Our biggest customer, the toy house we supply, wants a fighting ball for children from five up: 100,000 a year, and they'll reopen the price every year as they always do. It's an infrared-controlled ball that rolls, steers and turns on the spot, with a knock-off mask on each side as its target. When both masks are gone the ball has to notice and stop. The child puts them back on by hand. Six small removable guards go with it and should store on the ball.

With masks on it has to fit a 110 mm cube, which is the pocket in the carton, and weigh under 300 g with cells. I want at least 0.75 m/s on a hard floor, from 6 V of ordinary household cells. The handset exists already: 38 kHz infrared, and it must work from 5 m. Two balls will fight in one room, so give it two channels, and a choice between free play and battle. A square push of 10 N must knock a mask off, but lifting the ball by its mask mustn't. It should survive a 60 N ram on its rolling edge or on a mask, and 0.093 N m when somebody twists or strikes the drive from outside. IEC 62115 wants the cells reachable only with a tool, and the fastener has to stay with the toy.

Aim for 5.50 dollars ex works, without cells and handset. We have our own moulding hall with two-shot presses and slides, a toolroom, painting, pad printing, ultrasonic welding and assembly lines. Nearby we can buy die castings, turned and pressed metal, wire parts, springs, magnets, rubber, foam, textiles, cartons, motors and populated boards.

**Design reasoning**

**What a fight asks for**

The ball must roll at 0.75 m/s, spin on the spot, lose a mask to a 10 N push and survive a 60 N ram. It gets 110 mm and 300 g to do so. The price will be argued down every year, so each special part and each extra mould needs a reason.

**A ball with a place for its targets**

A cart inside a closed sphere drives well, but the sphere turns in every direction. Masks on its outside would roll under it and be knocked off by the floor.

I split the ball into two half shells, which are its wheels, on one axle. Equal speeds roll it; opposite speeds spin it. Each mask sits on the end of the axle. Its rim is 35.1 mm in radius against 45 mm at the tread, so it clears the floor as the ball rolls. The ball is 90 mm high and, over the claws on the masks, 97.4 mm wide.

**Nothing to push against but weight**

The core hangs between the wheels as a pendulum, and its weight is the drives' only reaction. If the wheels push harder than it can resist, the core loops instead of the ball rolling.

Four AAA cells give the 6 V and lie 19 mm below the axle: 0.046 kg x 9.81 x 19 mm = 8.6 mN m. Below them goes a flat steel blank, 30 x 28 x 6 mm and 39 g, its middle 28.9 mm down, which adds 11 mN m. With the motors, the core resists with about 21 mN m, an estimate to be tested. A zinc casting in the same room would be lighter, and so resist less.

Each motor stalled at full current would put 0.0061 x 0.45 x 40.3 x 0.7 = 77 mN m on its wheel, far too much. So the bridges limit the current: to 0.09 A on a run, which is 7 mN m a wheel and 14 together, and to 0.18 A in a spin, where the two torques of 23 mN m cancel in the core. Held against a wall, the core comes to rest at about 43 degrees; a hard hit may swing it further, which is to be tested. Without the steel it would resist with 10 mN m, and loop.

Speed is ramped over 1.5 s. That needs 0.254 kg x 0.89 m/s / 1.5 s x 45 mm = 7 mN m of the 14.

**Motors beside the axle**

Motors on the axle would be simplest, but a 130-size can with its shaft and rear boss is 33 mm long. Two take 66 mm, while hub, latch and mask use 22.2 mm on each side and leave 65.6 mm of the 110, before any gears. They would also block the middle of the axle, which I need for sensing. So they lie parallel to it, one before and one behind, facing opposite ways.

At the run limit a motor turns at about 7,630 rpm, and 0.75 m/s on a 45 mm wheel needs 159 rpm, so the ratio may be 48 at most. Three spur stages of module 0.5, 8:28, 10:32 and 10:36, give 40.3 and 0.89 m/s. Two equal stages would need a last wheel of about 63 teeth, 15.8 mm in radius, and the battery box starts about 12 mm below the axle.

Acetal and PA6 alternate along the train, so no gear runs on its own material. The compound gears turn on 2 mm steel pins held at both ends. Plain can motors without encoders serve the price; the player does the steering.

**A mask that a blow undoes**

Magnets would let go under a pull as well as a hit, and small strong magnets have no place in a toy that gets rammed. A friction snap works the wrong way round: a pull frees it, and a square push only seats it.

I use a bayonet. Five lugs inside the mask sit in 0.45 mm notches under five hooks on the wheel, held there by a spring of about 4.6 N. A pull only seats them deeper. A blow drives the mask in by 1.5 mm; 45 degree ramps turn the lugs out of the notches, and the spring throws the mask off. The spring reaches 5.6 N at the end of that travel, so with friction a straight push of about 7 N trips it.

The ball itself pushes with only 14 mN m / 45 mm = 0.3 N. It scores by momentum: it carries 0.5 x 0.254 x 0.89² = 0.1 J, and tripping takes about 7 N x 1.5 mm = 0.01 J.

**Sensing through the axle**

A switch in the wheel would need sliding contacts. Instead the mask presses a plunger, whose 2 mm steel rod runs through the hollow output shaft to a switch in the still core. With the mask off, the rod moves out 3.3 mm and the switch opens. Pushed in, the plunger meets the shaft's end after 1.5 mm, 0.4 mm before the switch would bottom.

**The shaft under a ram**

The output gear and its hollow shaft are one PA6 moulding. Two flats drive the wheel and a hand nut on M8 x 1 clamps it. A 60 N blow at the tread's edge acts 17 mm inward of the hub: 1,020 N mm on a section modulus of about 39 mm³, or 26 MPa. Moist PA6 yields at about 40 MPa, but the sum leaves out the sharp step beside the hub and the nut's preload. Both must be worked out before the shaft is released.

A twist of 0.093 N m puts 10.3 N on a tooth of the output gear. Over 3 mm of face, with a form factor of 0.3, that is 23 MPa, below the same yield.

**Skin, grip and guards**

The shells are tinted PC, 1.7 mm thick beside the tread, for toughness. TPE treads are moulded onto them and keyed through twelve windows, so they do not depend on adhesion. Masks are ABS, which takes lacquer. The six PP guards have split pegs; three stow on each wheel under the mask. In a mask's horn a guard stays within 39 mm of the axle, clear of the floor.

**Cells, board and wires**

The cells' springs push on the battery door with about 15 N. Its tabs hook into the battery box, so this load stays out of the core's thin wall. The M2 door screw has a 1.4 mm waist in a 1.6 mm lip that its thread cannot slip back through.

One 32 x 46 mm board carries both slide switches, the motor bridges and two receivers back to back, under an infrared-passing window. Ten wires end in a two-pole and an eight-pole plug, which cannot be swapped. None crosses a turning joint.

**One mould for two sides**

At 100,000 a year the plastic pieces are injection moulded, with draft on their deep walls; only the label and the foam pad are die-cut. Both wheels share one shell mould, both masks one symmetric cap mould, and the two halves of the drive frame are the same piece. The contacts and the ballast are stamped, and the rod is headed from wire.

**Building it and changing cells**

Pad, ballast, battery box and drive drop into the lower panel. The board is screwed onto the drive and plugged in the open, then the lid closes with four screws and carries no wire. Cells and door follow, then wheels, guards and masks.

For new cells, a parent trips the mask on the door's side, turns its nut off by hand, lifts the wheel away and undoes the door screw. That is slow, but it hides the door and leaves the ball's outside whole.

**Against the brief**

- 110 mm cube: met, 90 mm high and 97.4 mm wide.
- Under 300 g: not shown yet. I estimate 254 g, but about 277 g if every piece comes out as heavy as drawn, which is close; to be weighed, and walls thinned if it's over.
- 0.75 m/s: met by calculation at 6 V, 0.89 m/s; cells run down below about 5.3 V will miss it at the current limit. If the buyer wants it from those too, the ratio must come down.
- 6 V from household cells: met, four AAA.
- Infrared from 5 m: to be tested, also with the core swung.
- Two channels, free play or battle, stop after two losses: provided by switches and controller; to be tested.
- Mask off at 10 N: about 7 N square on, to be tested. Glancing blows from about 45 degrees probably won't trip it. The buyer has yet to say whether those must count; if so, the ramps must change.
- Masks put back by hand: press with about 5 N and turn 10 degrees clockwise; to be tried with five-year-olds.
- Lifting by the mask: hung straight down, the ball's 2.5 N only seats the lugs. With the axle level it tilts the mask against the spring; to be worked out and tested.
- Six guards stored: met.
- 60 N ram: open for the shaft, until step and preload are added to its 26 MPa; shell, mask and frame to be tested.
- 0.093 N m: the most loaded teeth hold, at 23 of about 40 MPa; the whole drive to be tested.
- Cells behind a tool, screw kept: met; certification to follow.
- 5.50 dollars: not costed; a priced parts list is due before release. Shared moulds, plain motors and the steel blank serve it.

Other trade-offs are the soft 1.5 s start and no brake beyond shorting the motors. There is no seal against hair where the shafts leave the gearbox covers; one must still be drawn.

design.py (build123d, millimetres) builds the pieces and their assembly, and ends with product, the parts list, where each made piece names the folder of its shop programs. Its other words: bodies: what moves as one, the first standing still; joins: how the copies of a body hold; joints: a tree, each at 0 in the pose drawn; stops: copies that meet at the end of a range; couples: gears, screws, belts and cables; followers: pushed along until they touch; rolls: how it runs on the floor; springs: their two ends; cables: drawn only; order: each copy with the way it comes from, and how far; show: about six seconds of the product at work; along: threaded on before the wire is fixed; yearly: how many are made in a year; spec: the ratings, loads, sizes and flows of such a product; turn: leaves its place by turning; drives: what moves each axis. Part 1 of 2:

FILE: design.py
"""Infrared battle ball: two shell wheels on one axle, a pendulum core between them, a knock-off mask on each."""

import functools
import math

from build123d import *


# Pieces of a wheel or a gearbox have Z along the axle, measured outward from the middle of the ball.
# Pieces of the core have X along the axle and Z up, measured from the middle of the ball.
DRAFT = 0.7
TREAD_R = 45

# Wheel shell
RIM_Z, RIM_R, RIM_DRAFT = 2.7, 43.75, 0.1
SHELL_R, SHELL_INNER_R, SHELL_STEP_R = 43.9, 42.2, 41.5  # spheres about the middle of the rim
STEP_Z, CHAMFER_Z, LIP_Z, LIP_R = 20.6, 25.9, 27.2, (35.4, 35.9)
WEB_Z, WEB_TOP, RING_TOP, RING_R, TROUGH_R = 26.5, 28.3, 27.8, (23.2, 31.7), 34  # side wall under the cap, and the trough that its rim sinks into
HUB_D, HUB_TOP, HUB_FOOT, HUB_PLAY = 12.8, 30.2, (10.2, 1.3), 0.1
PORT_Z, PORT_W, PORT_FLARE = (9.7, 18), 4.4, 14  # windows through which the tread keys to its tabs
STOW_R, STOW_D, STOW_TOP, STOW_ANGLES = 19, 7, 31, (60, 180, 300)  # sockets of the stowed arms

# Trip latch: a bayonet that a blow undoes. The ejector spring holds the five lugs of the cap's latch ring in the notches of the wheel's hooks.
# A blow drives the cap in; the lugs slide down ramps, which turn them out of the notches, and the spring throws the cap off.
# The player presses it back on and turns it clockwise to its stop.
LUGS, LUG_TURN, HOOK_TURN, TRIP_TRAVEL, LATCH_PLAY = 5, 90, 77, 1.5, 0.02
LUG_R, LUG_HEEL_R, LUG_Z, LUG_BACK, LUG_FRONT, LUG_T = 25.3, 30.9, 29.4, 2.2, 2.3, 1.5
NOTCH_Z, CATCH_DEPTH, FLANK_ANGLE = 31.5, 0.45, 35
POST_R, HOOK_R, HOOK_TOP, HOOK_BACK, HOOK_FRONT, HOOK_STOP = (23.5, 25), 27.2, 32.8, 3.6, 1.9, 2.35
RAMP_R, RAMP_GAP = (27.5, 29.7), 0.5
LATCH_RING_R, LATCH_RING_Z, CEMENT = (27.7, 29.5), (31, 32.7), 0.04

# Tread
SPIKES, SPIKE_TURN = 12, 5
BAND_Z, CROWN_Z, BAND_SEAT_R = (9.5, 13.1), (10.4, 12.2), 42.95
PAD_Z, PAD_LENGTH = (10, 13), (6, 11)  # the crown widens at each spike
SPIKE_ROWS = [(13, 4.2, 44.6), (17.6, 3.3, 43.2), (19.2, 1.2, 41.8), (19.9, 0.25, 40.5)]  # z, half width, radius of the ridge
TAB_Z, TAB_W = 8.4, 10.2

# Cap; its horns lie along X and its chin toward -Y
CAP_R, CAP_RIM_R, CAP_RIM_Z, CAP_WALL = 43.2, 35.1, 27.8, 1.9
HORN_X, HORN_TOP, HORN_TOP_R, HORN_ANGLE, HORN_ROOF, HORN_NOTCH_Z = 22, 42.9, 4.1, 23, 38.2, 40.7
BROW_UPPER = [(36, -5), (27.5, -10), (20, -11.5), (11.5, -12.3)]
BROW_LOWER = [(36, -7.3), (27.5, -11.6), (20, -13.1), (11.5, -13.9)]
EYE = [(27, -17.8), (17, -18.8), (7, -21), (8.5, -23.6), (19, -26)]
CHEEK = [(21, -21.1), (31, -21), (31, -24.1), (21, -23.6)]
GROOVE_DEPTH, EYE_DEPTH, MESH_DEPTH, MESH_PITCH, MESH_W, MESH_Y, MESH_TURNS = 0.5, 0.7, 0.15, 1.2, 0.4, -20, (-40, 40)
CREST_Y, CREST_W, CREST_H = (7, 31.5), 12, 0.3
COLLAR_Z, COLLAR_WALL, COLLAR_PLAY = 32.8, 1.2, 0.15  # centres the cap on the wheel nut
TIP_W, TIP_T, TIP_H, TIP_FLOOR = 2, 1.8, 5.5, 1
HORN_TIP_X, CROWN_TIP_Y, CROWN_TIP_SEAT = 25.7, 3.3, 43.2

# Arms: guards for the targets, which a blow knocks off
PEG_D, PEG_L, PEG_PLAY, PEG_SLIT, PEG_GRIP, BARB, BARB_W = 4, 4.4, 0.1, 2, 3.1, 0.3, 2
ARM_SWEEP, ARM_W, ARM_T, ARM_EYE_D, ARM_RECESS = 90, 5.6, 2.6, 8.2, (5.9, 1.3)
NOTCH_W, NOTCH_DEPTH, TOOTH_PLAY = 3.4, 1, 0.15  # two notches set an arm on a socket's tooth; in a horn it lies forward or back, within the tread's circle

# Ejector and target sensing
ROD_D, ROD_HEAD_D, ROD_HEAD_T, ROD_Z, ROD_KNURL = 2, 3.6, 0.8, (6.5, 38.7), 2.8
PLUNGER_D, PLUNGER_Z, PLUNGER_TRAVEL = 5.6, (35.5, 39.7), 3.3
SPRING_D, SPRING_WIRE, SPRING_COILS, SPRING_FREE, SPRING_SEAT = 4, 0.45, 12, 16.6, 25.8
DETECTOR_W, DETECTOR_T, DETECTOR_TRAVEL, DETECTOR_OVERTRAVEL, BUTTON_D, BUTTON_Z = 7, 4.5, 1.3, 1.9, 2.4, 2.4
DETECTOR_TABS, DETECTOR_TAB_TOP = ((-1.5, 1.2), (1.5, 3)), 7.4

# Gear train
MODULE, PRESSURE_ANGLE, SHIFT, TOOTH_THINNING = 0.5, 20, 0.3, 0.04
PINION_ADDENDUM, WHEEL_ADDENDUM, DEDENDUM = 0.95, 1.15, 1.35  # long teeth stay in mesh when the bores' play is taken up
STAGES = ((8, 28), (10, 32), (10, 36))
LAYERS = ((10.9, 13.4), (13.9, 16.4), (16.9, 19.9))
MOTOR_AT, MOTOR_FACE, FIRST_GEAR_LEAN = (16.5, -3.1), 9, 19
MOTOR_D, MOTOR_FLATS, MOTOR_L, NOSE_D, TAIL_D, MOTOR_SHAFT_D, MOTOR_SHAFT_L = 20, 15, 25, 6, 10, 2, 6  # 130 can motor
PINION_PRESS, PINION_END = 0.04, 0.9
MOTOR_TABS, MOTOR_TAB_L = ((-3, 6.2), (3, 6.2)), 3
PIN_D, PIN_L, PIN_Z, PIN_BORE, PIN_PLAY, PIN_BOSS_D, PRESS, END_PLAY = 2, 12, 9.6, 2.15, 0.04, 4.4, 0.05, 0.2  # ISO 2338 pins
INNER_JOURNAL_D, INNER_JOURNAL_TOP, JOURNAL_D, JOURNAL_PLAY = 4.8, 13.5, 9, 0.2
THREAD_D, THREAD_PITCH, SHAFT_FLATS, THREAD_START, SHAFT_END = 8, 1, 6.6, 28.6, 34  # M8 x 1 over the two flats that drive the wheel
NUT_D, NUT_NECK_D, NUT_ROOF, NUT_TOP, NUT_RIBS = 12.8, 8.6, 34.5, 40.7, 6
PAWL_R, PAWL_W, PAWL_T, PAWL_LIFT, PAWL_TOOTH = 13.4, 4, 0.8, 0.45, (1.2, 2, 1)  # two springy wings lock the nut; their teeth's length, width and land
RIDGES, RIDGE_L, RIDGE_W, RIDGE_H = 36, 1.8, 1.6, 0.7  # round the wheel's hub, for those teeth
GEAR_RECESS, OUTPUT_RECESS = (3.2, 5.8, 0.9), (5.4, 7.1, 1.2)  # hub radius, rim radius, depth

# Gearbox
BULKHEAD_TOP, CASE_TOP, CASE_WALL, SLEEVE_WALL, COVER_T = 10.4, 20.4, 1.3, 1.3, 1.3
CASE_ROOMS = (4.5, 8.1, 9.1, 10.1)  # radii round the pinion, the two compound gears and the output gear
COVER_SCREWS = ((-7, 10.4), (24, 14.6), (9.8, -8.2))
LUG_X, BEARING_D, BEARING_TOP, THRUST_D, THRUST_Z = 30.4, 12, WEB_Z - END_PLAY, 14, 23.9
DOWEL_AT, DOWEL_D, DOWEL_L, DOWEL_BOSS_D, POCKET_LEAD = (25.9, -11.4), 2, 3, 4, 0.5
KEEPER_AT, KEEPER_D, KEEPER_L = (14, 10.5), 2.2, 15  # a finger that holds the leads down
SCREW_D, SCREW_HEAD_D, PILOT_D, CLEAR_D, BOSS_D = 2.2, 4.2, 1.75, 2.4, 4.8  # thread-forming screws
DOOR_SCREW_L, BOARD_SCREW_L, COVER_SCREW_L, FRAME_SCREW_L, CORE_SCREW_L = 6, 6.5, 9.5, 19, 9.5

# Core
CORE_R, CORE_WALL, DECK_Z = 37, 1.5, 26.5
CORE_HALF_W, SHOULDER_R = 25.4, 40
FACETS = [(CORE_R, 0), (35.2, 12.5), (32.4, 16.2), (31.5, 19.5), (28.6, 24), (26.4, 25.3), (26.2, DECK_Z)]
RECESS_W, RECESS_Y, RECESS_Z, TICK_PITCH = 10, (-28.6, -27.4), 19.5, 2.8
WINDOW_D, WINDOW_TOP, WINDOW_DOME, WINDOW_WALL, FLUTES, FLUTE_D = 19, 36.5, 1.1, 1.4, 32, 1.2
LABEL_W, LABEL_H, LABEL_T, LABEL_R, LABEL_UP = 20, 7.4, 0.2, 0.5, 6.5
SKID_ANGLE, SKID_BALL_R, SKID_H = 46, 7, 1
STUB_X, STUB_Y, STUB_D, STUB_TOP = 7.4, 21.5, 6, 32.8  # two domed stubs behind the window
CORE_SCREW_X, CORE_SCREW_Y, WELL_D, WELL_Z, NEST = 17, 31.7, 4.6, -2.5, 0.8
RIB_T, STEADY_X, WINDOW_KEY = 1.2, 5, (2, 1)
BALLAST, BALLAST_R, BALLAST_Z, BALLAST_ROOM = (30, 28, 6), 3, -31.87, 0.5
PAD, PAD_R = (18, 10, 5), 2  # foam that holds the ballast up against the battery box, whatever the plate's thickness

# Battery bay for IEC R03 cells
CELL_D, CELL_L, CELL_PITCH, CELL_Z = 10.3, 44.3, 10.7, -19
BAY_X, BAY_D, BAY_WALL, BAY_END_T, BAY_FOOT, BAY_DRAFT = (-23, 23.7), 10.8, 1.1, 1.1, 0.75, 0.55
CONTACT_T, BRIDGE, END_PAD, CONTACT_R, PIP_D, PIP_H = 0.3, (18.4, 10.4), (8, 13.4), 3, 2, 0.5  # the pip reaches the shortest plus nub
STUD_D, BRIDGE_STUDS, END_STUDS, STUD_HEAD = 1.4, 7.4, 10.2, (2.2, 0.4)
SOLDER_TAB_W, SOLDER_TAB_TOP, SOLDER_EYE_D = 2.2, 10.2, 1
BRIDGE_BAR, BRIDGE_EAR, GUARD = 7, 4, (3, 1.1, 1)  # ribs beside each plus pip hold a reversed cell's flat end 0.5 off it
CONE_D, CONE_WIRE, CONE_FREE = (6.5, 3.6), 0.45, 4.5  # springs that press cells of 43.3 to 44.5 with 2.5 to 4 N
DOOR_T, DOOR_SCREW_Z, DOOR_BOSS_D, DOOR_BOSS_X, INSERT_D, INSERT_L = 1.4, -28, 6.4, 20.5, 3, 3
DOOR_NECK, DOOR_LIP, SILL_LEAD = (1.4, 3.5), (1.6, 0.9), 20  # the screw's waist floats in a lip that its thread cannot pass back through
DOOR_PLAY, DOOR_SEAT_D, DOOR_TAB_W, DOOR_TABS = 0.15, 4.3, 4, (-CELL_PITCH, CELL_PITCH)
BAR_T, BAR_PLAY, DOOR_TAB_T, DOOR_BARB, DOOR_SWING = 1.5, 0.1, 1.4, 1.3, 25  # the door's tabs hook behind two bars of the box, so the cells' springs load no wall of the core
FLANGE_H, FLANGE_DRAFT = 2.4, 9  # stiffens the door's lower edge, and tapers to swing in over the sill

# Board
BOARD_W, BOARD_Y, BOARD_Z, BOARD_T, BOARD_R = 32, (-24.5, 21.5), 18.2, 1.2, 1.5
BOARD_SCREWS = ((12, -18), (-12, 18))
RECEIVER, RECEIVER_YS, LENS_R, SPACER = (5, 2.8, 7), (0.95, 4.3), 2, (7.4, 3, 8)  # Vishay Minicast
SWITCH_H, MODE_BODY, MODE_TRAVEL, MODE_LEVER = 3.6, (12, 6), 2, (1.5, 1.2, 3.6)
CHANNEL_Y, CHANNEL_BODY, CHANNEL_TRAVEL, CHANNEL_LEVER = -11.5, (8.6, 3.7), 2, (1.8, 1.2, 3.8)
SLIDER_PLATE, SLIDER_Y, KNOB = (15, 5.8, 1.2), -26, (3.7, 3, 2.2)
BATTERY_SOCKET, BATTERY_PITCH, BATTERY_SOCKET_Y = (5.9, 7.6, 4.8), 2, -20.5  # JST PH, 2 poles, side entry
DRIVE_SOCKET, DRIVE_PITCH, DRIVE_POLES, PLUG_OUT = (13.5, 6, 3.7), 1.5, 8, 2  # JST ZH, side entry
WIRE_D, WIRE_BEND = 0.9, 3.1

RED_CAP_TURN, SMOKE_CAP_TURN, HOOKS_ON = 32, -36.5, (0, 2)

BASE = (Align.CENTER, Align.CENTER, Align.MIN)
SLOPE = math.tan(math.radians(DRAFT))
NOTCH_TURN = ARM_SWEEP / 2
FLANK = math.tan(math.radians(FLANK_ANGLE))
TROUGH_Z = CAP_RIM_Z - TRIP_TRAVEL
SHAFT_FOOT = ROD_Z[0] + ROD_HEAD_T + PLUNGER_TRAVEL
BOARD_TOP = BOARD_Z + BOARD_T
DECK_UNDER = DECK_Z - CORE_WALL
LEVER_GRIP = MODE_LEVER[2] + SLIDER_Y - BOARD_Y[0]
CELL_YS = [CELL_PITCH * (1.5 - k) for k in range(4)]
CORE_SCREWS = [(i * CORE_SCREW_X, j * CORE_SCREW_Y) for i in (1, -1) for j in (1, -1)]
CENTRES = [MODULE * sum(stage) / 2 for stage in STAGES]
TAIL_AT = (-MOTOR_AT[0], MOTOR_AT[1])


def polar(radius, angle, about=(0, 0)):
    return about[0] + radius * math.cos(math.radians(angle)), about[1] + radius * math.sin(math.radians(angle))


def bearing(a, b):
    return math.degrees(math.atan2(b[1] - a[1], b[0] - a[0]))


def on_ball(radius, z):
    """(r, z) on a sphere about the middle of a wheel's rim."""
    return math.sqrt(radius**2 - (z - RIM_Z) ** 2), z


def gear_places():
    """Axes of the pinion, the first gear, the second gear and the output gear."""
    first = polar(CENTRES[0], 90 - FIRST_GEAR_LEAN, MOTOR_AT)
    reach = math.hypot(*first)
    spread = math.degrees(math.acos((reach**2 + CENTRES[2] ** 2 - CENTRES[1] ** 2) / (2 * reach * CENTRES[2])))
    return MOTOR_AT, first, polar(CENTRES[2], bearing((0, 0), first) + spread), (0, 0)


GEARS_AT = gear_places()


def gear_turns(output):
    """Turn of each gear, from the pinion to the output gear, at which all teeth mesh."""
    turns = [output]
    for k in (2, 1, 0):
        (small, large), line = STAGES[k], bearing(GEARS_AT[k + 1], GEARS_AT[k])
        turns.insert(0, line + 180 + 180 / small - (turns[0] - line) * large / small)
    return turns


def outline(*corners, plane=Plane.XZ):
    """A closed sketch; a corner with a third number is reached by an arc of that radius, bulging left if positive."""
    with BuildSketch(plane) as sketch:
        with BuildLine():
            for a, b in zip(corners, corners[1:] + corners[:1]):
                if len(b) == 3:
                    RadiusArc(a[:2], b[:2], b[2])
                else:
                    Line(a[:2], b)
        make_face()
    return sketch.sketch


def level(z):
    return Plane.XY.offset(z)


def post(d, z0, z1, at=(0, 0), draft=DRAFT):
    """A round boss or core pin, d across at z0 and drafted toward z1."""
    plane = Plane((*at, z0), z_dir=(0, 0, math.copysign(1, z1 - z0)))
    if not draft:
        return Solid.make_cylinder(d / 2, abs(z1 - z0), plane)
    return Solid.make_cone(d / 2, d / 2 - abs(z1 - z0) * math.tan(math.radians(draft)), abs(z1 - z0), plane)


def pilot(mouth, end, at):
    """Cored hole for a thread-forming screw, with its lead-in."""
    way = math.copysign(1, end - mouth)
    return post(PILOT_D + 0.05, mouth, end, at, 0.5).fuse(post(CLEAR_D, mouth, mouth + way * 0.4, at, 45))


def drafted(sketch, way, length, angle=DRAFT):
    """The sketch drawn out along way, its walls leaning in by angle."""
    with BuildPart() as body:
        extrude(sketch, length, dir=way)
        walls = [face for face in body.faces() if abs(face.normal_at().dot(Vector(way))) < 0.5]
        draft(walls, Plane(sketch.faces()[0].center(), z_dir=way), angle)
    return body.part


def rib(x0, x1, y0, y1, root, tip):
    """A drafted rib that is x0..x1 by y0..y1 at its tip."""
    top = outline((x0, y0), (x1, y0), (x1, y1), (x0, y1), plane=level(tip))
    return drafted(top, (0, 0, math.copysign(1, root - tip)), abs(root - tip), -DRAFT)


def ball(radius):
    """A sphere about the middle of a wheel's rim."""
    return Solid.make_sphere(radius, Plane((0, 0, RIM_Z), x_dir=(0, 0, -1), z_dir=(0, 1, 0)))


# ---------------------------------------------------------------- wheels


def shell_inside():
    """The shell's inner line, from the axle out to the rim."""
    return [(0, WEB_Z), (RING_R[1] - 0.1, WEB_Z), on_ball(SHELL_STEP_R, TROUGH_Z - 2.15), (*on_ball(SHELL_STEP_R, STEP_Z), SHELL_STEP_R),
            on_ball(SHELL_INNER_R, STEP_Z), (*on_ball(SHELL_INNER_R, RIM_Z + 2.3), SHELL_INNER_R), (SHELL_INNER_R, RIM_Z)]


PORT_SILL, PORT_LINTEL = (on_ball(SHELL_INNER_R, PORT_Z[0])[0] - 0.07, PORT_Z[0]), on_ball(SHELL_R, PORT_Z[1])


def port():
    """A window that flares both ways from a waist, which runs from its sill's inner edge to its lintel's outer edge."""
    waist, mouth, length = PORT_W / 2, PORT_W / 2 + 3 * math.tan(math.radians(PORT_FLARE)), PORT_Z[1] - PORT_Z[0]
    section = outline((-3, -mouth), (0, -waist), (3, -mouth), (3, mouth), (0, waist), (-3, mouth), plane=Plane((PORT_SILL[0], 0, PORT_Z[0])))
    return Solid.extrude(section.face(), (PORT_LINTEL[0] - PORT_SILL[0], 0, length))


@functools.cache
def shell_bowl():
    """The shell's wall with the twelve windows that the tread runs through."""
    with BuildPart() as bowl:
        revolve(outline(*shell_inside(), (RIM_R - RIM_DRAFT - 0.2, RIM_Z), (RIM_R - RIM_DRAFT, RIM_Z + 0.2), (RIM_R, BAND_Z[0]),
                        (BAND_SEAT_R, BAND_Z[0]), on_ball(SHELL_R, BAND_Z[1]), (*on_ball(SHELL_R, CHAMFER_Z), -SHELL_R),
                        (LIP_R[1], LIP_Z), (LIP_R[0] + 0.03, LIP_Z), (LIP_R[0], TROUGH_Z), (TROUGH_R, TROUGH_Z),
                        (RING_R[1], RING_TOP), (RING_R[0], RING_TOP), (RING_R[0] - 0.5, WEB_TOP), (0, WEB_TOP)), Axis.Z)
        with PolarLocations(0, SPIKES):
            add(port(), mode=Mode.SUBTRACT)
    return bowl.part


def arm_socket(top, bottom, at):
    """Bore for an arm's peg: a lead-in, the seat, and the relief that its barbs spring into."""
    r = (PEG_D + PEG_PLAY) / 2
    with BuildPart() as socket:
        revolve(outline((0, top), (r + 0.3, top), (r, top - 0.3), (r, top - PEG_GRIP), (r + BARB + 0.05, top - PEG_GRIP - BARB - 0.15), (r + BARB + 0.1, bottom), (0, bottom)), Axis.Z)
    return socket.part.moved(Pos(*at))


def tooth_section(grow):
    """A ridge with 45 degree flanks, across +X."""
    half, height = NOTCH_W / 2 + grow, NOTCH_DEPTH + grow
    return outline((-half, 0), (half, 0), (half - height, height), (height - half, height), plane=Plane.YZ)


def arm_notches():
    with BuildPart() as notches:
        for turn in (NOTCH_TURN, NOTCH_TURN + 180):
            extrude(tooth_section(0).moved(Pos(ARM_RECESS[0] / 2 - 0.7, 0)).rotate(Axis.Z, turn), 2.4, dir=(*polar(1, turn), 0))
    return notches.part


def socket_tooth(top, at, turn):
    """The tooth on an arm socket's rim."""
    with BuildPart() as tooth:
        extrude(tooth_section(-TOOTH_PLAY).moved(Pos(PEG_D / 2 + 0.4, 0)), 1, dir=(1, 0, 0))
        add(post(STOW_D - 0.1, 0, NOTCH_DEPTH, draft=0), mode=Mode.INTERSECT)
    return tooth.part.moved(Location((*at, top), turn))


def hook_window(top):
    """Opening under a hook, through which the mould forms its notch."""
    return extrude(outline((POST_R[1], -HOOK_STOP), (RAMP_R[0], -HOOK_STOP), (RAMP_R[0], HOOK_FRONT + 0.2), (POST_R[1], HOOK_FRONT + 0.2), plane=level(WEB_Z)), top - WEB_Z, dir=(0, 0, 1))


HOOK_NOSE_Z = NOTCH_Z - CATCH_DEPTH + (HOOK_FRONT - CATCH_DEPTH) * FLANK


def hook():
    """A post on +X with its notched head, the stop that the lug is turned against, and the 45 degree ramp that turns it out toward +Y."""
    heel, foot = NOTCH_Z - HOOK_STOP * FLANK, LUG_Z - RAMP_GAP - RING_TOP - LUG_BACK
    with BuildPart() as head:
        extrude(outline((-HOOK_BACK - 0.06, RING_TOP), (-HOOK_STOP, RING_TOP), (-HOOK_STOP, heel), (0, NOTCH_Z), (CATCH_DEPTH, NOTCH_Z - CATCH_DEPTH),
                        (HOOK_FRONT, HOOK_NOSE_Z), (HOOK_FRONT, HOOK_TOP), (-HOOK_BACK, HOOK_TOP), plane=Plane.YZ.offset(POST_R[0] + 0.5)), 4, dir=(1, 0, 0))
        revolve(outline((0, RING_TOP), (HOOK_R + 0.06, RING_TOP), (HOOK_R, HOOK_NOSE_Z + 0.05), (HOOK_R - 0.8, HOOK_TOP), (0, HOOK_TOP)), Axis.Z, mode=Mode.INTERSECT)
    with BuildPart() as catch:
        add(rib(POST_R[0] + 0.06, POST_R[1] - 0.06, -HOOK_BACK, HOOK_FRONT, RING_TOP, HOOK_TOP))
        extrude(outline((-HOOK_BACK - 0.06, RING_TOP), (foot, RING_TOP), (foot - LUG_Z + RING_TOP, LUG_Z), (-HOOK_BACK, LUG_Z), plane=Plane.YZ.offset(RAMP_R[1])),
                RAMP_R[1] - HOOK_R + 0.5, dir=(-1, 0, 0))
        add(hook_window(HOOK_TOP), mode=Mode.SUBTRACT)
        add(head.part)
    return catch.part


def two_flats(play, top):
    """The drive between output shaft and hub, play larger than the shaft at the side wall and drafted toward top."""
    with BuildSketch(level(WEB_Z)) as section:
        Circle((THREAD_D + play) / 2)
        Rectangle(2 * THREAD_D, SHAFT_FLATS + play, mode=Mode.INTERSECT)
    return drafted(section.sketch, (0, 0, 1), top - WEB_Z, 0.55)


def lock_ridge():
    """A ridge along X with 45 degree flanks, on the wheel's side wall."""
    half, top = RIDGE_W / 2, WEB_TOP + RIDGE_H
    return extrude(outline((-half, WEB_TOP), (half, WEB_TOP), (half - RIDGE_H, top), (RIDGE_H - half, top), plane=Plane.YZ), RIDGE_L / 2, both=True, mode=Mode.PRIVATE)


def lock_pawl():
    """A wing on +X whose tooth clicks over the ridges in the nut's last half turn, and rests unbent between two."""
    (length, width, land), tip = (size / 2 for size in PAWL_TOOTH), WEB_TOP + RIDGE_H - PAWL_LIFT
    root, end, knee = THREAD_D / 2 + 1, PAWL_R + length, tip + width - land
    with BuildPart() as pawl:
        extrude(outline((root, -PAWL_W / 2), (end, -PAWL_W / 2), (end, PAWL_W / 2), (root, PAWL_W / 2), plane=level(HUB_TOP)), PAWL_T, dir=(0, 0, 1))
        fillet(pawl.edges().filter_by(Axis.Z).group_by(Axis.X)[-1], 0.8)
        extrude(outline((-land, tip), (land, tip), (width, knee), (width, HUB_TOP), (-width, HUB_TOP), (-width, knee), plane=Plane.YZ.offset(PAWL_R)), length, both=True)
    return pawl.part


@functools.cache
def make_shell():
    foot_r, foot_h = HUB_FOOT
    with BuildPart() as shell:
        add(shell_bowl(), rotation=(0, 0, SPIKE_TURN))
        revolve(outline((0, WEB_TOP), (foot_r, WEB_TOP), (HUB_D / 2, WEB_TOP + foot_h), (HUB_D / 2 - 0.02, HUB_TOP), (0, HUB_TOP)), Axis.Z)
        with PolarLocations(PAWL_R, RIDGES, start_angle=180 / RIDGES):
            add(lock_ridge())
        with PolarLocations(0, LUGS, start_angle=HOOK_TURN):
            add(hook_window(RING_TOP), mode=Mode.SUBTRACT)
            add(hook())
        for turn in STOW_ANGLES:
            stow = polar(STOW_R, turn)
            add([post(STOW_D, WEB_TOP, STOW_TOP, stow), socket_tooth(STOW_TOP, stow, turn + NOTCH_TURN)])
            add(arm_socket(STOW_TOP, WEB_Z, stow), mode=Mode.SUBTRACT)
        add(two_flats(HUB_PLAY + 0.07, HUB_TOP), mode=Mode.SUBTRACT)
    return shell.part


@functools.cache
def make_wheel_nut():
    """Turned off by hand against its two pawls, it frees the wheel for a change of cells. Its neck guides and guards the plunger, and its flange centres the cap."""
    r, neck, guide, major, roof = NUT_D / 2, NUT_NECK_D / 2, (PLUNGER_D + JOURNAL_PLAY) / 2, THREAD_D / 2, NUT_ROOF
    with BuildPart() as nut:
        revolve(outline((major + 0.3, HUB_TOP), (r + 0.03, HUB_TOP), (r - 0.03, roof), (neck + 0.05, roof + 3), (neck, NUT_TOP), (guide, NUT_TOP), (guide + 0.06, roof + 1),
                        (major, roof), (major, HUB_TOP + 0.3)), Axis.Z)
        with PolarLocations(0, NUT_RIBS):
            add(rib(neck - 0.1, r, -RIB_T / 2, RIB_T / 2, roof, NUT_TOP) & Solid.make_cone(r - 0.03, r - 1, NUT_TOP - roof, level(roof)))
        with PolarLocations(0, 2, start_angle=90):
            add(lock_pawl())
    return nut.part


def spike():
    """One roof-shaped spike, its root sunk into the shell's wall."""
    with BuildPart() as body:
        for z, half, ridge in SPIKE_ROWS:
            foot = math.sqrt(on_ball(SHELL_R, z)[0] ** 2 - half**2)
            eave = foot + 0.4 * (ridge - foot)
            add(outline((foot - 0.4, -half), (eave, -0.94 * half), (ridge, -0.2 * half), (ridge, 0.2 * half), (eave, 0.94 * half), (foot - 0.4, half), plane=level(z)))
        loft(ruled=True)
    return body.part


@functools.cache
def make_tread():
    with BuildPart() as pads:
        revolve(outline((BAND_SEAT_R - 0.6, BAND_Z[0]), (RIM_R, BAND_Z[0]), (RIM_R + 0.5, BAND_Z[0] + 0.1), (TREAD_R, PAD_Z[0]), (TREAD_R, CROWN_Z[1]),
                        (TREAD_R - 0.25, PAD_Z[1]), (RIM_R, BAND_Z[1]), (BAND_SEAT_R - 0.6, BAND_Z[1] - 0.2)), Axis.Z)
        (short, long), middle = (w / 2 for w in PAD_LENGTH), sum(CROWN_Z) / 2
        lozenge = outline((-short, BAND_Z[0]), (short, BAND_Z[0]), (long, middle), (short, BAND_Z[1] + 0.2), (-short, BAND_Z[1] + 0.2), (-long, middle), plane=Plane.YZ)
        extrude(lozenge, TREAD_R + 1, dir=(1, 0, 0), mode=Mode.INTERSECT)
    with BuildPart() as tab:
        revolve(outline(on_ball(SHELL_STEP_R, TAB_Z), (on_ball(SHELL_R, BAND_Z[1])[0], TAB_Z), (on_ball(SHELL_R, BAND_Z[1])[0] - 0.1, BAND_Z[1]),
                        (*on_ball(SHELL_R - 0.1, STEP_Z), -SHELL_R), on_ball(SHELL_STEP_R, STEP_Z), (*on_ball(SHELL_STEP_R, TAB_Z + 1), SHELL_STEP_R)), Axis.Z)
        extrude(outline((-TAB_W / 2 + 0.15, TAB_Z), (TAB_W / 2 - 0.15, TAB_Z), (TAB_W / 2, STEP_Z), (-TAB_W / 2, STEP_Z), plane=Plane.YZ),
                TREAD_R, dir=(1, 0, 0), mode=Mode.INTERSECT)
    with BuildPart() as ring:
        revolve(outline((BAND_SEAT_R - 0.6, BAND_Z[0]), (RIM_R, BAND_Z[0]), (TREAD_R, CROWN_Z[0]), (TREAD_R, CROWN_Z[1]), (RIM_R, BAND_Z[1]), (BAND_SEAT_R - 0.6, BAND_Z[1] - 0.2)), Axis.Z)
        with PolarLocations(0, SPIKES):
            add(pads.part)
            add(spike())
            add(tab.part)
        add(shell_bowl(), mode=Mode.SUBTRACT)
    with BuildPart() as tread:
        add(ring.part, rotation=(0, 0, SPIKE_TURN))
    return tread.part


def skin(depth, sketch):
    """The outer layer of the cap's dome, depth deep, over the sketch."""
    with BuildPart() as layer:
        extrude(sketch, CAP_R, dir=(0, 0, 1))
        add(ball(CAP_R - depth), mode=Mode.SUBTRACT)
    return layer.part


def mask_relief():
    """Brow groove, eyes with their mesh, and cheek grooves."""
    floor = level(CAP_RIM_Z + 0.6)
    with BuildSketch(floor) as brow:
        with BuildLine():
            Spline(BROW_UPPER)
            Spline(BROW_LOWER)
            for end in (0, -1):
                Line(BROW_UPPER[end], BROW_LOWER[end])
        make_face()
    with BuildSketch(floor) as eye:
        Polygon(*EYE, align=None)
        fillet(eye.vertices(), 0.6)
    with BuildSketch(floor) as mesh:
        for turn in MESH_TURNS:
            with Locations(Location((17, -22), turn)):
                with GridLocations(MESH_PITCH, 0, 17, 1):
                    Rectangle(MESH_W, 20)
        with Locations((17, MESH_Y)):
            Rectangle(30, 12, align=(Align.CENTER, Align.MIN), mode=Mode.SUBTRACT)
        add(offset(floor.to_local_coords(eye.sketch), -0.5, mode=Mode.PRIVATE), mode=Mode.INTERSECT)
    cuts = [skin(GROOVE_DEPTH, brow.sketch), skin(GROOVE_DEPTH - 0.1, outline(*CHEEK, plane=floor)), skin(EYE_DEPTH, eye.sketch), skin(EYE_DEPTH + MESH_DEPTH, mesh.sketch)]
    return [*cuts, *(cut.mirror(Plane.YZ) for cut in cuts)]


def horn_room(side, grow=0):
    """The hollow under a horn, round the sleeve of its arm socket."""
    radius = HORN_TOP_R + (HORN_TOP - HORN_ROOF) * math.tan(math.radians(HORN_ANGLE)) - 1
    with BuildPart() as room:
        add(post(2 * (radius + grow), HORN_ROOF + grow, HORN_ROOF - 6, (side * HORN_X, 0), -3))
    return room.part


TIP_PLACES = [Location((HORN_TIP_X, 0, HORN_ROOF)), Location((-HORN_TIP_X, 0, HORN_ROOF)), Location((0, CROWN_TIP_Y, CROWN_TIP_SEAT), 180)]


def tip_pocket(play=0.03):
    return rib(-TIP_T / 2 - play, TIP_T / 2 + play, -TIP_W / 2 - play, TIP_W / 2 + play, TIP_H, 0)


@functools.cache
def make_latch_ring():
    """Five ridged lugs on a ring that is cemented into the cap; apart, both leave their moulds straight."""
    (inner, outer), (foot, top), ridge = LATCH_RING_R, LATCH_RING_Z, NOTCH_Z - LATCH_PLAY
    section = outline((-LUG_BACK, LUG_Z), (LUG_FRONT, LUG_Z), (LUG_FRONT, LUG_Z + LUG_T), (ridge - LUG_Z - LUG_T, LUG_Z + LUG_T), (0, ridge), (-LUG_BACK, ridge - LUG_BACK * FLANK),
                      plane=Plane.YZ.offset(LUG_R))
    with BuildPart() as lug:
        extrude(outline((LUG_R, -LUG_BACK), (LUG_HEEL_R, -LUG_BACK), (LUG_HEEL_R, LUG_FRONT), (LUG_R, LUG_FRONT), plane=level(LUG_Z)), foot - LUG_Z, dir=(0, 0, 1))
        add(post(2 * inner, LUG_Z, top, draft=0), mode=Mode.SUBTRACT)
        extrude(section, inner + 0.5 - LUG_R, dir=(1, 0, 0))
    with BuildPart() as ring:
        revolve(outline((inner, foot), (outer, foot), (outer, top), (inner, top)), Axis.Z)
        with PolarLocations(0, LUGS, start_angle=LUG_TURN):
            add(lug.part)
        add(ball(CAP_R - CAP_WALL - CEMENT), mode=Mode.INTERSECT)
    return ring.part


def cap_room():
    """The hollow under the dome, bevelled at the rim to clear the wheel's side wall, with the latch ring's seat."""
    inner, (ring, _), (_, seat) = CAP_R - CAP_WALL, LATCH_RING_R, LATCH_RING_Z
    over_seat = (ring - 0.01, RIM_Z + math.sqrt(inner**2 - ring**2))
    with BuildPart() as room:
        revolve(outline((0, CAP_RIM_Z), (TROUGH_R + 0.1, CAP_RIM_Z), on_ball(inner, CAP_RIM_Z + 1.9), (*on_ball(inner, seat), -inner), (ring, seat), over_seat,
                        (0, RIM_Z + inner, -inner)), Axis.Z)
    return room.part


@functools.cache
def make_cap():
    bore_r, pole = NUT_D / 2 + COLLAR_PLAY, RIM_Z + CAP_R
    with BuildPart() as crest:
        with BuildSketch(level(CAP_RIM_Z)):
            with Locations((0, sum(CREST_Y) / 2)):
                RectangleRounded(CREST_W, CREST_Y[1] - CREST_Y[0], 3)
        extrude(amount=CAP_R, taper=2)
        add(ball(CAP_R + CREST_H), mode=Mode.INTERSECT)
    with BuildPart() as room:
        add([cap_room(), horn_room(1), horn_room(-1)])
        revolve(outline((bore_r + 0.3, COLLAR_Z), (bore_r + COLLAR_WALL, COLLAR_Z), (bore_r + COLLAR_WALL + 0.14, pole), (bore_r - 0.14, pole), (bore_r, COLLAR_Z + 0.3)), Axis.Z, mode=Mode.SUBTRACT)
        for y in (-LUG_BACK - 0.1 - RIB_T, LUG_FRONT + 0.1):  # two keys clock the latch ring by one lug
            add(rib(RAMP_R[1] + 0.3, CAP_RIM_R, y, y + RIB_T, LATCH_RING_Z[1], LUG_Z).rotate(Axis.Z, LUG_TURN), mode=Mode.SUBTRACT)
        add(post(2.4, PLUNGER_Z[1], pole, draft=-3), mode=Mode.SUBTRACT)  # presses the plunger
        add(rib(-TIP_T, TIP_T, -0.6, bore_r + 0.5, pole, CROWN_TIP_SEAT - TIP_FLOOR), mode=Mode.SUBTRACT)
        for side in (1, -1):
            add(post(STOW_D, HORN_ROOF, HORN_TOP, (side * HORN_X, 0), -1), mode=Mode.SUBTRACT)
            add(rib(*sorted((side * (HORN_TIP_X - TIP_T / 2 - 0.2), side * (HORN_TIP_X + 3))), -TIP_W, TIP_W, HORN_TOP, HORN_ROOF - TIP_FLOOR), mode=Mode.SUBTRACT)
    with BuildPart() as cap:
        add(post(2 * CAP_RIM_R, CAP_RIM_Z, pole + 1, draft=5))
        add(ball(CAP_R), mode=Mode.INTERSECT)
        add(crest.part)
        for side in (1, -1):
            with BuildPart(mode=Mode.PRIVATE) as horn:
                add(post(2 * HORN_TOP_R, HORN_TOP, HORN_ROOF - 5, (side * HORN_X, 0), -HORN_ANGLE))
                fillet(horn.edges().group_by(Axis.Z)[-1], 0.4)
            add([horn.part, socket_tooth(HORN_TOP, (side * HORN_X, 0), 90 + side * 90)])
        add(mask_relief(), mode=Mode.SUBTRACT)
        revolve(outline((RING_R[1], CAP_RIM_Z + 0.5), on_ball(CAP_R - 0.03, CAP_RIM_Z + 0.5), on_ball(CAP_R - EYE_DEPTH, CAP_RIM_Z + 2)), Axis.Z)  # the grooves run out just short of the thin rim
        add(room.part, mode=Mode.SUBTRACT)
        for side in (1, -1):
            add(arm_socket(HORN_TOP, HORN_ROOF - 0.1, (side * HORN_X, 0)), mode=Mode.SUBTRACT)
            add(rib(*sorted((side * HORN_TIP_X, side * (HORN_TIP_X + 3))), -TIP_W / 2, TIP_W / 2, HORN_TOP + 1, HORN_NOTCH_Z), mode=Mode.SUBTRACT)
        with Locations(*TIP_PLACES):
            add(tip_pocket(), mode=Mode.SUBTRACT)
    return cap.part


@functools.cache
def make_tip():
    """A small claw, glued into a blind pocket from outside, so that a blow only seats it."""
    half = TIP_W / 2
    with BuildPart() as tip:
        extrude(outline((-half + 0.3, 0), (half - 0.3, 0), (half, 0.3), (half, TIP_H - 0.3), (half - 0.5, TIP_H, -0.4), (-half, TIP_H - 2.2, -3), (-half, 0.3), plane=Plane.YZ),
                TIP_T / 2, both=True)
    return tip.part


def split_peg():
    """Two springy legs, each with a barb that lets go under a blow."""
    r, root, ramp = PEG_D / 2, ARM_RECESS[1], -PEG_GRIP - BARB - 0.1
    with BuildPart() as peg:
        revolve(outline((0, root), (r, root), (r, -PEG_GRIP + 0.07), (r + PEG_PLAY / 2 + BARB, ramp), (r + PEG_PLAY / 2 + BARB, ramp - 0.15), (r - 0.2, -PEG_L), (0, -PEG_L)), Axis.Z)
        add(rib(-BARB_W / 2, BARB_W / 2, -PEG_D, PEG_D, root, -PEG_L), mode=Mode.INTERSECT)
        add(rib(-PEG_D, PEG_D, -PEG_SLIT / 2 + 0.05, PEG_SLIT / 2 - 0.05, -PEG_L, root), mode=Mode.SUBTRACT)
    return peg.part


def barb_windows():
    """Openings over the barbs, through which the mould forms them."""
    with BuildPart() as windows:
        add(post(ARM_RECESS[0] - 0.1, -PEG_GRIP - BARB - 0.15, ARM_T, draft=0))
        add(post(PEG_D, -PEG_L, ARM_T, draft=0), mode=Mode.SUBTRACT)
        Box(BARB_W + 0.4, 2 * PEG_D, 4 * PEG_L, mode=Mode.INTERSECT)
    return windows.part


@functools.cache
def make_arm():
    """A curved blunt blade with a split peg at its root and a socket at its end; the blade's underside is z = 0."""
    centre = (-STOW_R, 0)
    end, drop = polar(STOW_R, ARM_SWEEP, centre), STOW_TOP - WEB_TOP
    with BuildPart() as arm:
        with BuildSketch(mode=Mode.PRIVATE) as blade:
            with BuildLine(mode=Mode.PRIVATE) as spine:
                CenterArc(centre, STOW_R, 0, ARM_SWEEP)
            SlotArc(spine.edges()[0], ARM_W)
            with Locations((0, 0), end):
                Circle(ARM_EYE_D / 2)
            with Locations(*(polar(STOW_R + ARM_W / 2 - 0.8, ARM_SWEEP * k / 7, centre) for k in (3, 4, 5))):
                Circle(2)
        add(drafted(blade.sketch, (0, 0, 1), ARM_T, 2))
        add(post(STOW_D, 0, -drop, end))
        add(socket_tooth(ARM_T, end, ARM_SWEEP + NOTCH_TURN))
        add([arm_socket(ARM_T, -drop, end), arm_notches()], mode=Mode.SUBTRACT)
        add(post(ARM_RECESS[0], 0, ARM_RECESS[1], draft=2), mode=Mode.SUBTRACT)
        add(barb_windows(), mode=Mode.SUBTRACT)
        add(split_peg())
    return arm.part


# ---------------------------------------------------------------- target sensing


@functools.cache
def make_rod():
    with BuildPart() as rod:
        revolve(outline(*rod_profile()), Axis.Z)
    return rod.part


def rod_profile():
    (foot, top), r, head = ROD_Z, ROD_D / 2, ROD_HEAD_D / 2
    return [(0, foot), (head - 0.2, foot), (head, foot + 0.2), (head, foot + ROD_HEAD_T), (r, foot + ROD_HEAD_T), (r, top - 0.3), (r - 0.2, top), (0, top)]


@functools.cache
def make_plunger():
    """Pushed in, its foot meets the shaft's end before the switch bottoms."""
    (foot, top), bore, r = PLUNGER_Z, (ROD_D - PRESS) / 2, PLUNGER_D / 2
    with BuildPart() as plunger:
        revolve(outline((0, ROD_Z[1]), (bore, ROD_Z[1]), (bore, foot + 0.3), (bore + 0.3, foot), (r, foot), (r - 0.04, top - 0.5), (r - 0.5, top), (0, top)), Axis.Z)
    return plunger.part


SPRING_FITTED = PLUNGER_Z[0] - SPRING_SEAT


@functools.cache
def make_spring():
    with BuildPart() as spring:
        Cylinder(SPRING_D / 2, SPRING_FITTED, align=BASE)
        Hole(SPRING_D / 2 - SPRING_WIRE)
    return spring.part


@functools.cache
def make_detector():
    with BuildPart() as body:
        Box(DETECTOR_W, DETECTOR_W, DETECTOR_T, align=BASE)
        add(post(BUTTON_D + 0.1, BUTTON_Z - DETECTOR_OVERTRAVEL, DETECTOR_T, draft=0), mode=Mode.SUBTRACT)
        with Locations(*((x, 0.5 + DETECTOR_TAB_TOP / 2 + 1, z) for x, z in DETECTOR_TABS)):
            Box(0.4, DETECTOR_TAB_TOP - 3, 1)
    return body.part


@functools.cache
def make_detector_button():
    with BuildPart() as button:
        add(post(BUTTON_D, BUTTON_Z, ROD_Z[0], draft=0))
        chamfer(button.edges().group_by(Axis.Z)[-1], 0.3)
    return button.part


# ---------------------------------------------------------------- gears


def teeth(count, z):
    """Involute outline at height z with a tooth on +X; pinions are shifted out and wheels in."""
    shift, addendum = (SHIFT, PINION_ADDENDUM) if count < 17 else (-SHIFT, WHEEL_ADDENDUM)
    angle, pitch = math.radians(PRESSURE_ANGLE), MODULE * count / 2
    base, tip, root = pitch * math.cos(angle), pitch + MODULE * (addendum + shift), pitch - MODULE * (DEDENDUM - shift)
    involute = lambda a: math.tan(a) - a
    at_pitch = (math.pi / 2 + 2 * shift * math.tan(angle) - TOOTH_THINNING / MODULE) / count
    half = lambda r: math.degrees(at_pitch + involute(angle) - involute(math.acos(min(base / r, 1))))
    start, heel = max(base, root + 0.15), root + 0.1
    radii = (start, (start + tip) / 2, tip)
    with BuildSketch(level(z)) as sketch:
        with BuildLine():
            for k in range(count):
                turn = 360 * k / count
                for side in (-1, 1):
                    Line(polar(heel, turn + side * half(start)), polar(start, turn + side * half(start)))
                    ThreePointArc(*(polar(r, turn + side * half(r)) for r in radii))
                Line(polar(tip, turn - half(tip)), polar(tip, turn + half(tip)))
                ThreePointArc(polar(heel, turn + half(start)), polar(root, turn + 180 / count), polar(heel, turn + 360 / count - half(start)))
        make_face()
    return sketch.sketch


def bore(d, z0, z1, lead=0.25):
    """A plain bore with a lead-in at z0."""
    return post(d, z0, z1, draft=0).fuse(post(d + 2 * lead, z0, z0 + math.copysign(lead + 0.05, z1 - z0), draft=45))


PINION_Z = (LAYERS[0][0] - 0.1, MOTOR_FACE + MOTOR_SHAFT_L + PINION_END)
PIN_BOSS_TOPS = (LAYERS[0][0] + 1, LAYERS[1][0] - END_PLAY)
GEAR_TOPS = (LAYERS[1][1] + 0.3, CASE_TOP - END_PLAY)


@functools.cache
def make_pinion():
    """Closed at its outer end, which stops it on the motor's plain shaft and lets the mould fill it from the middle, without a weld line."""
    with BuildPart() as pinion:
        extrude(teeth(STAGES[0][0], PINION_Z[0]), PINION_Z[1] - PINION_Z[0], dir=(0, 0, 1))
        add(bore(MOTOR_SHAFT_D - PINION_PRESS, PINION_Z[0], PINION_Z[1] - PINION_END, 0.15), mode=Mode.SUBTRACT)
    return pinion.part


def compound_gear(stage):
    """The wheel of one stage with the pinion of the next."""
    (foot, step), top = LAYERS[stage], GEAR_TOPS[stage]
    with BuildPart() as gear:
        extrude(teeth(STAGES[stage][1], foot), step - foot, dir=(0, 0, 1))
        extrude(teeth(STAGES[stage + 1][0], step), top - step, dir=(0, 0, 1))
        add(bore(PIN_BORE, PIN_BOSS_TOPS[stage] + END_PLAY, top, 0.3), mode=Mode.SUBTRACT)
    return gear.part


@functools.cache
def make_first_gear():
    with BuildPart() as gear:
        add(compound_gear(0))
        add(post(PIN_BOSS_D + 0.8, LAYERS[0][0], PIN_BOSS_TOPS[0] + END_PLAY, draft=3), mode=Mode.SUBTRACT)
    return gear.part


@functools.cache
def make_second_gear():
    with BuildPart() as gear:
        add(compound_gear(1))
        foot, (hub, rim, depth) = LAYERS[1][0], GEAR_RECESS
        revolve(outline((hub, foot), (rim, foot), (rim - 0.2, foot + depth), (hub + 0.2, foot + depth)), Axis.Z, mode=Mode.SUBTRACT)
    return gear.part


@functools.cache
def make_output_gear():
    """The last wheel on its hollow shaft: two journals, the wheel's flats, the nut's thread and the spring's well."""
    (foot, top), (hub, rim, depth) = LAYERS[2], OUTPUT_RECESS
    neck, journal, shoulder, guide, well = INNER_JOURNAL_D / 2, JOURNAL_D / 2, INNER_JOURNAL_TOP + END_PLAY, (ROD_D + JOURNAL_PLAY) / 2, SPRING_D / 2 + 0.15
    with BuildPart() as end:
        add(post(THREAD_D, WEB_Z, SHAFT_END, draft=0))
        chamfer(end.edges().group_by(Axis.Z)[-1], 0.4)
        add(rib(-THREAD_D, THREAD_D, -SHAFT_FLATS / 2 + 0.09, SHAFT_FLATS / 2 - 0.09, WEB_Z, SHAFT_END), mode=Mode.INTERSECT)
    with BuildPart() as gear:
        extrude(teeth(STAGES[2][1], foot), top - foot, dir=(0, 0, 1))
        revolve(outline((0, top), (0, top - depth), (rim - 0.2, top - depth), (rim, top)), Axis.Z, mode=Mode.SUBTRACT)
        revolve(outline((0, SHAFT_FOOT), (neck - 0.3, SHAFT_FOOT), (neck, SHAFT_FOOT + 0.3), (neck, shoulder), (neck + 0.35, shoulder), (neck + 0.4, foot),
                        (hub + 0.1, foot), (hub, GEAR_TOPS[1]), (journal, GEAR_TOPS[1]), (journal, BEARING_TOP - 0.8), (journal - 0.03, WEB_Z), (0, WEB_Z)), Axis.Z)
        add(end.part)
        revolve(outline((0, SHAFT_FOOT), (guide + 0.15, SHAFT_FOOT), (guide, SPRING_SEAT), (well, SPRING_SEAT), (well + 0.08, SHAFT_END), (0, SHAFT_END)), Axis.Z, mode=Mode.SUBTRACT)
    return gear.part


# ---------------------------------------------------------------- gearbox


def can_section(at, z, grow):
    """The motor's section, grow larger all round."""
    with BuildSketch(level(z)) as section:
        with Locations(at):
            Circle(MOTOR_D / 2 + grow)
            Rectangle(2 * MOTOR_D, MOTOR_FLATS + 2 * grow, mode=Mode.INTERSECT)
    return section.sketch


def sleeve(at, z0, z1, grow):
    """The motor's section, grow larger at z0 and drafted toward z1."""
    return drafted(can_section(at, z0, grow), (0, 0, math.copysign(1, z1 - z0)), abs(z1 - z0))

def case_section(z, grow):
    """A belt round the four gears, grow larger all round."""
    circles, corners = list(zip(GEARS_AT, CASE_ROOMS)), []
    for (a, ra), (b, rb) in zip(circles, circles[1:] + circles[:1]):
        normal = bearing(a, b) - math.degrees(math.acos((ra - rb) / math.dist(a, b)))
        corners += [(*polar(ra + grow, normal, a), -ra - grow), polar(rb + grow, normal, b)]
    return outline(*corners, plane=level(z))


def case_body(z0, z1, grow):
    return drafted(case_section(z0, grow), (0, 0, math.copysign(1, z1 - z0)), abs(z1 - z0))


TAIL_Z = MOTOR_L - MOTOR_FACE + 0.1
CUP_TOP = TAIL_Z + 1.2
TAB_HOLES = [(TAIL_AT[0] - x, TAIL_AT[1] + y) for x, y in MOTOR_TABS]


def board_post(d, y0, y1, draft=DRAFT):
    """On the axis of the board's screw, which stands up from the tail's sleeve."""
    return post(d, y0, y1, draft=draft).moved(BOARD_POST_AT)


BOARD_POST_AT = Plane((BOARD_SCREWS[0][1], 0, BOARD_SCREWS[0][0]), x_dir=(1, 0, 0), z_dir=(0, 1, 0)).location
SLEEVE_TOP = MOTOR_AT[1] + MOTOR_FLATS / 2 + 0.3 + SLEEVE_WALL


@functools.cache
def make_gearbox_frame():
    """Half of the drive's frame: it takes its own motor's nose, the other motor's tail, a target switch and one gear train, and carries the board."""
    wall, half = 0.3 + SLEEVE_WALL, DETECTOR_W / 2 + 0.1
    with BuildPart() as frame:
        for at, top in ((MOTOR_AT, BULKHEAD_TOP), (TAIL_AT, CUP_TOP)):
            add(sleeve(at, MOTOR_FACE, 0, wall))
            add(sleeve(at, MOTOR_FACE, top, wall))
        for side in (1, -1):
            for end in (0, BULKHEAD_TOP):
                add(post(BOSS_D + 0.2, MOTOR_FACE, end, (side * LUG_X, MOTOR_AT[1])))
                add(rib(*sorted((side * (LUG_X - 3.4), side * LUG_X)), MOTOR_AT[1] - 1.3, MOTOR_AT[1] + 1.3, MOTOR_FACE, end))
        add(rib(-7, 7, -half - SLEEVE_WALL, half + SLEEVE_WALL, MOTOR_FACE, 0))
        add(case_body(MOTOR_FACE, CASE_TOP, CASE_WALL + 0.1))
        add(case_body(CASE_TOP, BULKHEAD_TOP, 0.05), mode=Mode.SUBTRACT)
        add(sleeve(TAIL_AT, MOTOR_FACE, TAIL_Z, wall))
        for at in COVER_SCREWS:
            add(post(BOSS_D, MOTOR_FACE, CASE_TOP, at, 0.6))
        for at, top in zip(GEARS_AT[1:3], PIN_BOSS_TOPS):
            add(post(PIN_BOSS_D, MOTOR_FACE - 0.6, top, at))
        add(post(INNER_JOURNAL_D + 2.8, MOTOR_FACE, INNER_JOURNAL_TOP))
        # the board's post and rest, and the keeper of the leads
        add(board_post(BOSS_D + 0.2, SLEEVE_TOP - 0.5, BOARD_Z))
        add(pilot(BOARD_Z, SLEEVE_TOP + 1, (0, 0)).moved(BOARD_POST_AT), mode=Mode.SUBTRACT)
        x, y = GEARS_AT[2]
        add(rib(x - RIB_T / 2, x + RIB_T / 2, y + CASE_ROOMS[2] + 0.5, BOARD_Z - 0.06, MOTOR_FACE, BOARD_SCREWS[0][0] + 2))
        add(post(KEEPER_D, MOTOR_FACE, MOTOR_FACE - KEEPER_L, KEEPER_AT))
        # each half's dowel enters the other half
        hole = (-DOWEL_AT[0], DOWEL_AT[1])
        add([post(DOWEL_BOSS_D, MOTOR_FACE, 0, hole), post(DOWEL_BOSS_D - 1, MOTOR_FACE, 0, DOWEL_AT), post(DOWEL_D, 0, 0.4 - DOWEL_L, DOWEL_AT, 0),
             post(DOWEL_D, 0.4 - DOWEL_L, -DOWEL_L, DOWEL_AT, 45)])
        add([post(DOWEL_D + JOURNAL_PLAY, 0, 2 * DOWEL_L, hole, 0.5), post(DOWEL_D + 0.9, 0, 0.45, hole, 45)], mode=Mode.SUBTRACT)
        # motor pockets
        add(sleeve(MOTOR_AT, 0, MOTOR_FACE, 0.2), mode=Mode.SUBTRACT)
        add(sleeve(TAIL_AT, 0, TAIL_Z, 0.27), mode=Mode.SUBTRACT)
        for at in (MOTOR_AT, TAIL_AT):
            add(drafted(can_section(at, 0, 0.2 + POCKET_LEAD), (0, 0, 1), 2 * POCKET_LEAD, 30), mode=Mode.SUBTRACT)
        with Locations(MOTOR_AT):
            add(bore(NOSE_D + 0.1, MOTOR_FACE, BULKHEAD_TOP), mode=Mode.SUBTRACT)
        with Locations(TAIL_AT):
            add(bore(TAIL_D + 0.1, TAIL_Z, CUP_TOP), mode=Mode.SUBTRACT)
        with Locations(*((x, y, TAIL_Z) for x, y in TAB_HOLES)):
            Box(2.6, 1.4, CUP_TOP - TAIL_Z, align=BASE, mode=Mode.SUBTRACT)
        # switch pocket, the notch for its tabs, and the shaft's inner bearing
        add(rib(-half, half, -half, half, 0, DETECTOR_T + 0.1), mode=Mode.SUBTRACT)
        with BuildSketch():
            Rectangle(2 * half + 0.8, 2 * half + 0.8)
        extrude(amount=2 * POCKET_LEAD, taper=25, mode=Mode.SUBTRACT)
        add(rib(-half + 0.1, half - 0.1, -half + 0.9, half - 0.9, 0, MOTOR_FACE), mode=Mode.SUBTRACT)
        add(rib(-half + 1.2, half - 1.2, 0, half + 3, 0, DETECTOR_T), mode=Mode.SUBTRACT)
        add(bore(INNER_JOURNAL_D + JOURNAL_PLAY, INNER_JOURNAL_TOP, MOTOR_FACE, 0.1), mode=Mode.SUBTRACT)
        # pins and screws
        for at, top in zip(GEARS_AT[1:3], PIN_BOSS_TOPS):
            with Locations(at):
                add(bore(PIN_D + PIN_PLAY, top, PIN_Z), mode=Mode.SUBTRACT)
        for at in COVER_SCREWS:
            add(pilot(CASE_TOP, CASE_TOP + COVER_T - COVER_SCREW_L - 1, at), mode=Mode.SUBTRACT)
        add(pilot(0, FRAME_SCREW_L - BULKHEAD_TOP + 0.7, (LUG_X, MOTOR_AT[1])), mode=Mode.SUBTRACT)
        add(post(CLEAR_D + 0.25, 0, BULKHEAD_TOP, (-LUG_X, MOTOR_AT[1])), mode=Mode.SUBTRACT)
    return frame.part


@functools.cache
def make_gearbox_cover():
    top = CASE_TOP + COVER_T
    with BuildPart() as lip:
        add(case_body(CASE_TOP, CASE_TOP - 0.4, -0.1))
        add(case_body(CASE_TOP - 0.4, CASE_TOP, -1.1), mode=Mode.SUBTRACT)
        for at in COVER_SCREWS:
            add(post(BOSS_D + 0.2, CASE_TOP - 1, CASE_TOP, at, 0), mode=Mode.SUBTRACT)
    with BuildPart() as cover:
        add(case_body(CASE_TOP, top, CASE_WALL - 0.05))
        for at in COVER_SCREWS:
            add(post(BOSS_D, CASE_TOP, top, at))
        add(lip.part)
        add(post(THRUST_D, top, THRUST_Z))
        add(post(BEARING_D, THRUST_Z, BEARING_TOP, draft=0))
        add(post(PIN_BOSS_D, CASE_TOP, GEAR_TOPS[0] + END_PLAY, GEARS_AT[1]))
        for at, mouth in zip(GEARS_AT[1:3], (GEAR_TOPS[0] + END_PLAY, CASE_TOP)):
            add(post(PIN_BOSS_D, top, top + 1, at, 10))
            with Locations(at):
                add(bore(PIN_D + PIN_PLAY, mouth, PIN_Z + PIN_L + 0.1), mode=Mode.SUBTRACT)
        add(bore(JOURNAL_D + JOURNAL_PLAY, CASE_TOP, BEARING_TOP, 0.3), mode=Mode.SUBTRACT)
        for at in COVER_SCREWS:
            add(post(CLEAR_D, CASE_TOP, top, at, 0), mode=Mode.SUBTRACT)
    return cover.part


@functools.cache
def make_motor():
    with BuildPart() as motor:
        extrude(can_section((0, 0), -MOTOR_L, 0), MOTOR_L)
        add(post(NOSE_D, 0, 1.6, draft=0))
        add(post(TAIL_D, -MOTOR_L, -MOTOR_L - 2, draft=0))
        with Locations(*((x, y, -MOTOR_L - MOTOR_TAB_L) for x, y in MOTOR_TABS)):
            Box(1.6, 0.4, MOTOR_TAB_L, align=BASE)
        add(post(MOTOR_SHAFT_D + 0.04, 1.6, -MOTOR_L - 1, draft=0), mode=Mode.SUBTRACT)
    return motor.part


@functools.cache
def make_motor_shaft():
    with BuildPart() as shaft:
        add(post(MOTOR_SHAFT_D, -MOTOR_L - 1, MOTOR_SHAFT_L, draft=0))
        chamfer(shaft.edges().group_by(Axis.Z)[-1], 0.3)
    return shaft.part


# ---------------------------------------------------------------- core


@functools.cache
def core_body(inset):
    """The closed core, inset smaller all round: a faceted drum with ball shoulders and drafted sides."""
    with BuildSketch(Plane.YZ) as section:
        add(outline((CORE_R, 0, -CORE_R), *FACETS[1:], *((-y, z) for y, z in FACETS[::-1]), (0, -CORE_R, -CORE_R), plane=Plane.XY))
        if inset:
            offset(amount=-inset, kind=Kind.INTERSECTION)
    half, radius = CORE_HALF_W - inset * 0.93, SHOULDER_R - inset
    edge = on_ball(radius, CORE_HALF_W - 1.7 - 0.3 * inset)[::-1]
    with BuildPart() as body:
        revolve(outline((0, 0), (0, radius), (RIM_Z, radius), (*edge, radius), (half + 0.3, edge[1] - 1.5 * (half + 0.3 - edge[0])), (half + 0.3, 0)), Axis.X)
        mirror(about=Plane.YZ)
        extrude(section.sketch, CORE_R, both=True, mode=Mode.INTERSECT)
        lean = half - SHOULDER_R * SLOPE
        extrude(outline((half, 0), (lean, SHOULDER_R), (-lean, SHOULDER_R), (-half, 0), (-lean, -SHOULDER_R), (lean, -SHOULDER_R)), SHOULDER_R, both=True, mode=Mode.INTERSECT)
    return body.part


def axle_notch():
    """Seat of the gearbox covers' bearing bosses."""
    return Solid.make_cylinder(BEARING_D / 2 + 0.05, 4 * CORE_R, Plane.YZ.offset(-2 * CORE_R))


def switch_recess():
    half = RECESS_W / 2
    with BuildPart() as recess:
        extrude(outline((-half, -CORE_R), (half, -CORE_R), (half, RECESS_Y[0]), (-half, RECESS_Y[0], -half**2 / 2 / (RECESS_Y[1] - RECESS_Y[0]) - 0.6), plane=level(RECESS_Z)),
                DECK_Z - RECESS_Z, dir=(0, 0, 1), taper=-1)
    return recess.part


def knob_slot():
    """Room for the mode switch's knob from end to end of its travel."""
    half = KNOB[0] / 2 + MODE_TRAVEL + 0.4
    return rib(-half, half, RECESS_Y[0] - 1.2, SLIDER_Y, RECESS_Z, BOARD_TOP + (SWITCH_H + KNOB[1]) / 2 + 0.4)


def stub(side, inset):
    """A domed stub on the deck, or its hollow."""
    r = STUB_D / 2 - inset
    with BuildPart() as body:
        revolve(outline((0, DECK_UNDER), (0, STUB_TOP - inset), (r, STUB_TOP - STUB_D / 2, r), (r + 0.1, DECK_UNDER)), Axis.Z)
    return body.part.moved(Pos(side * STUB_X, STUB_Y))
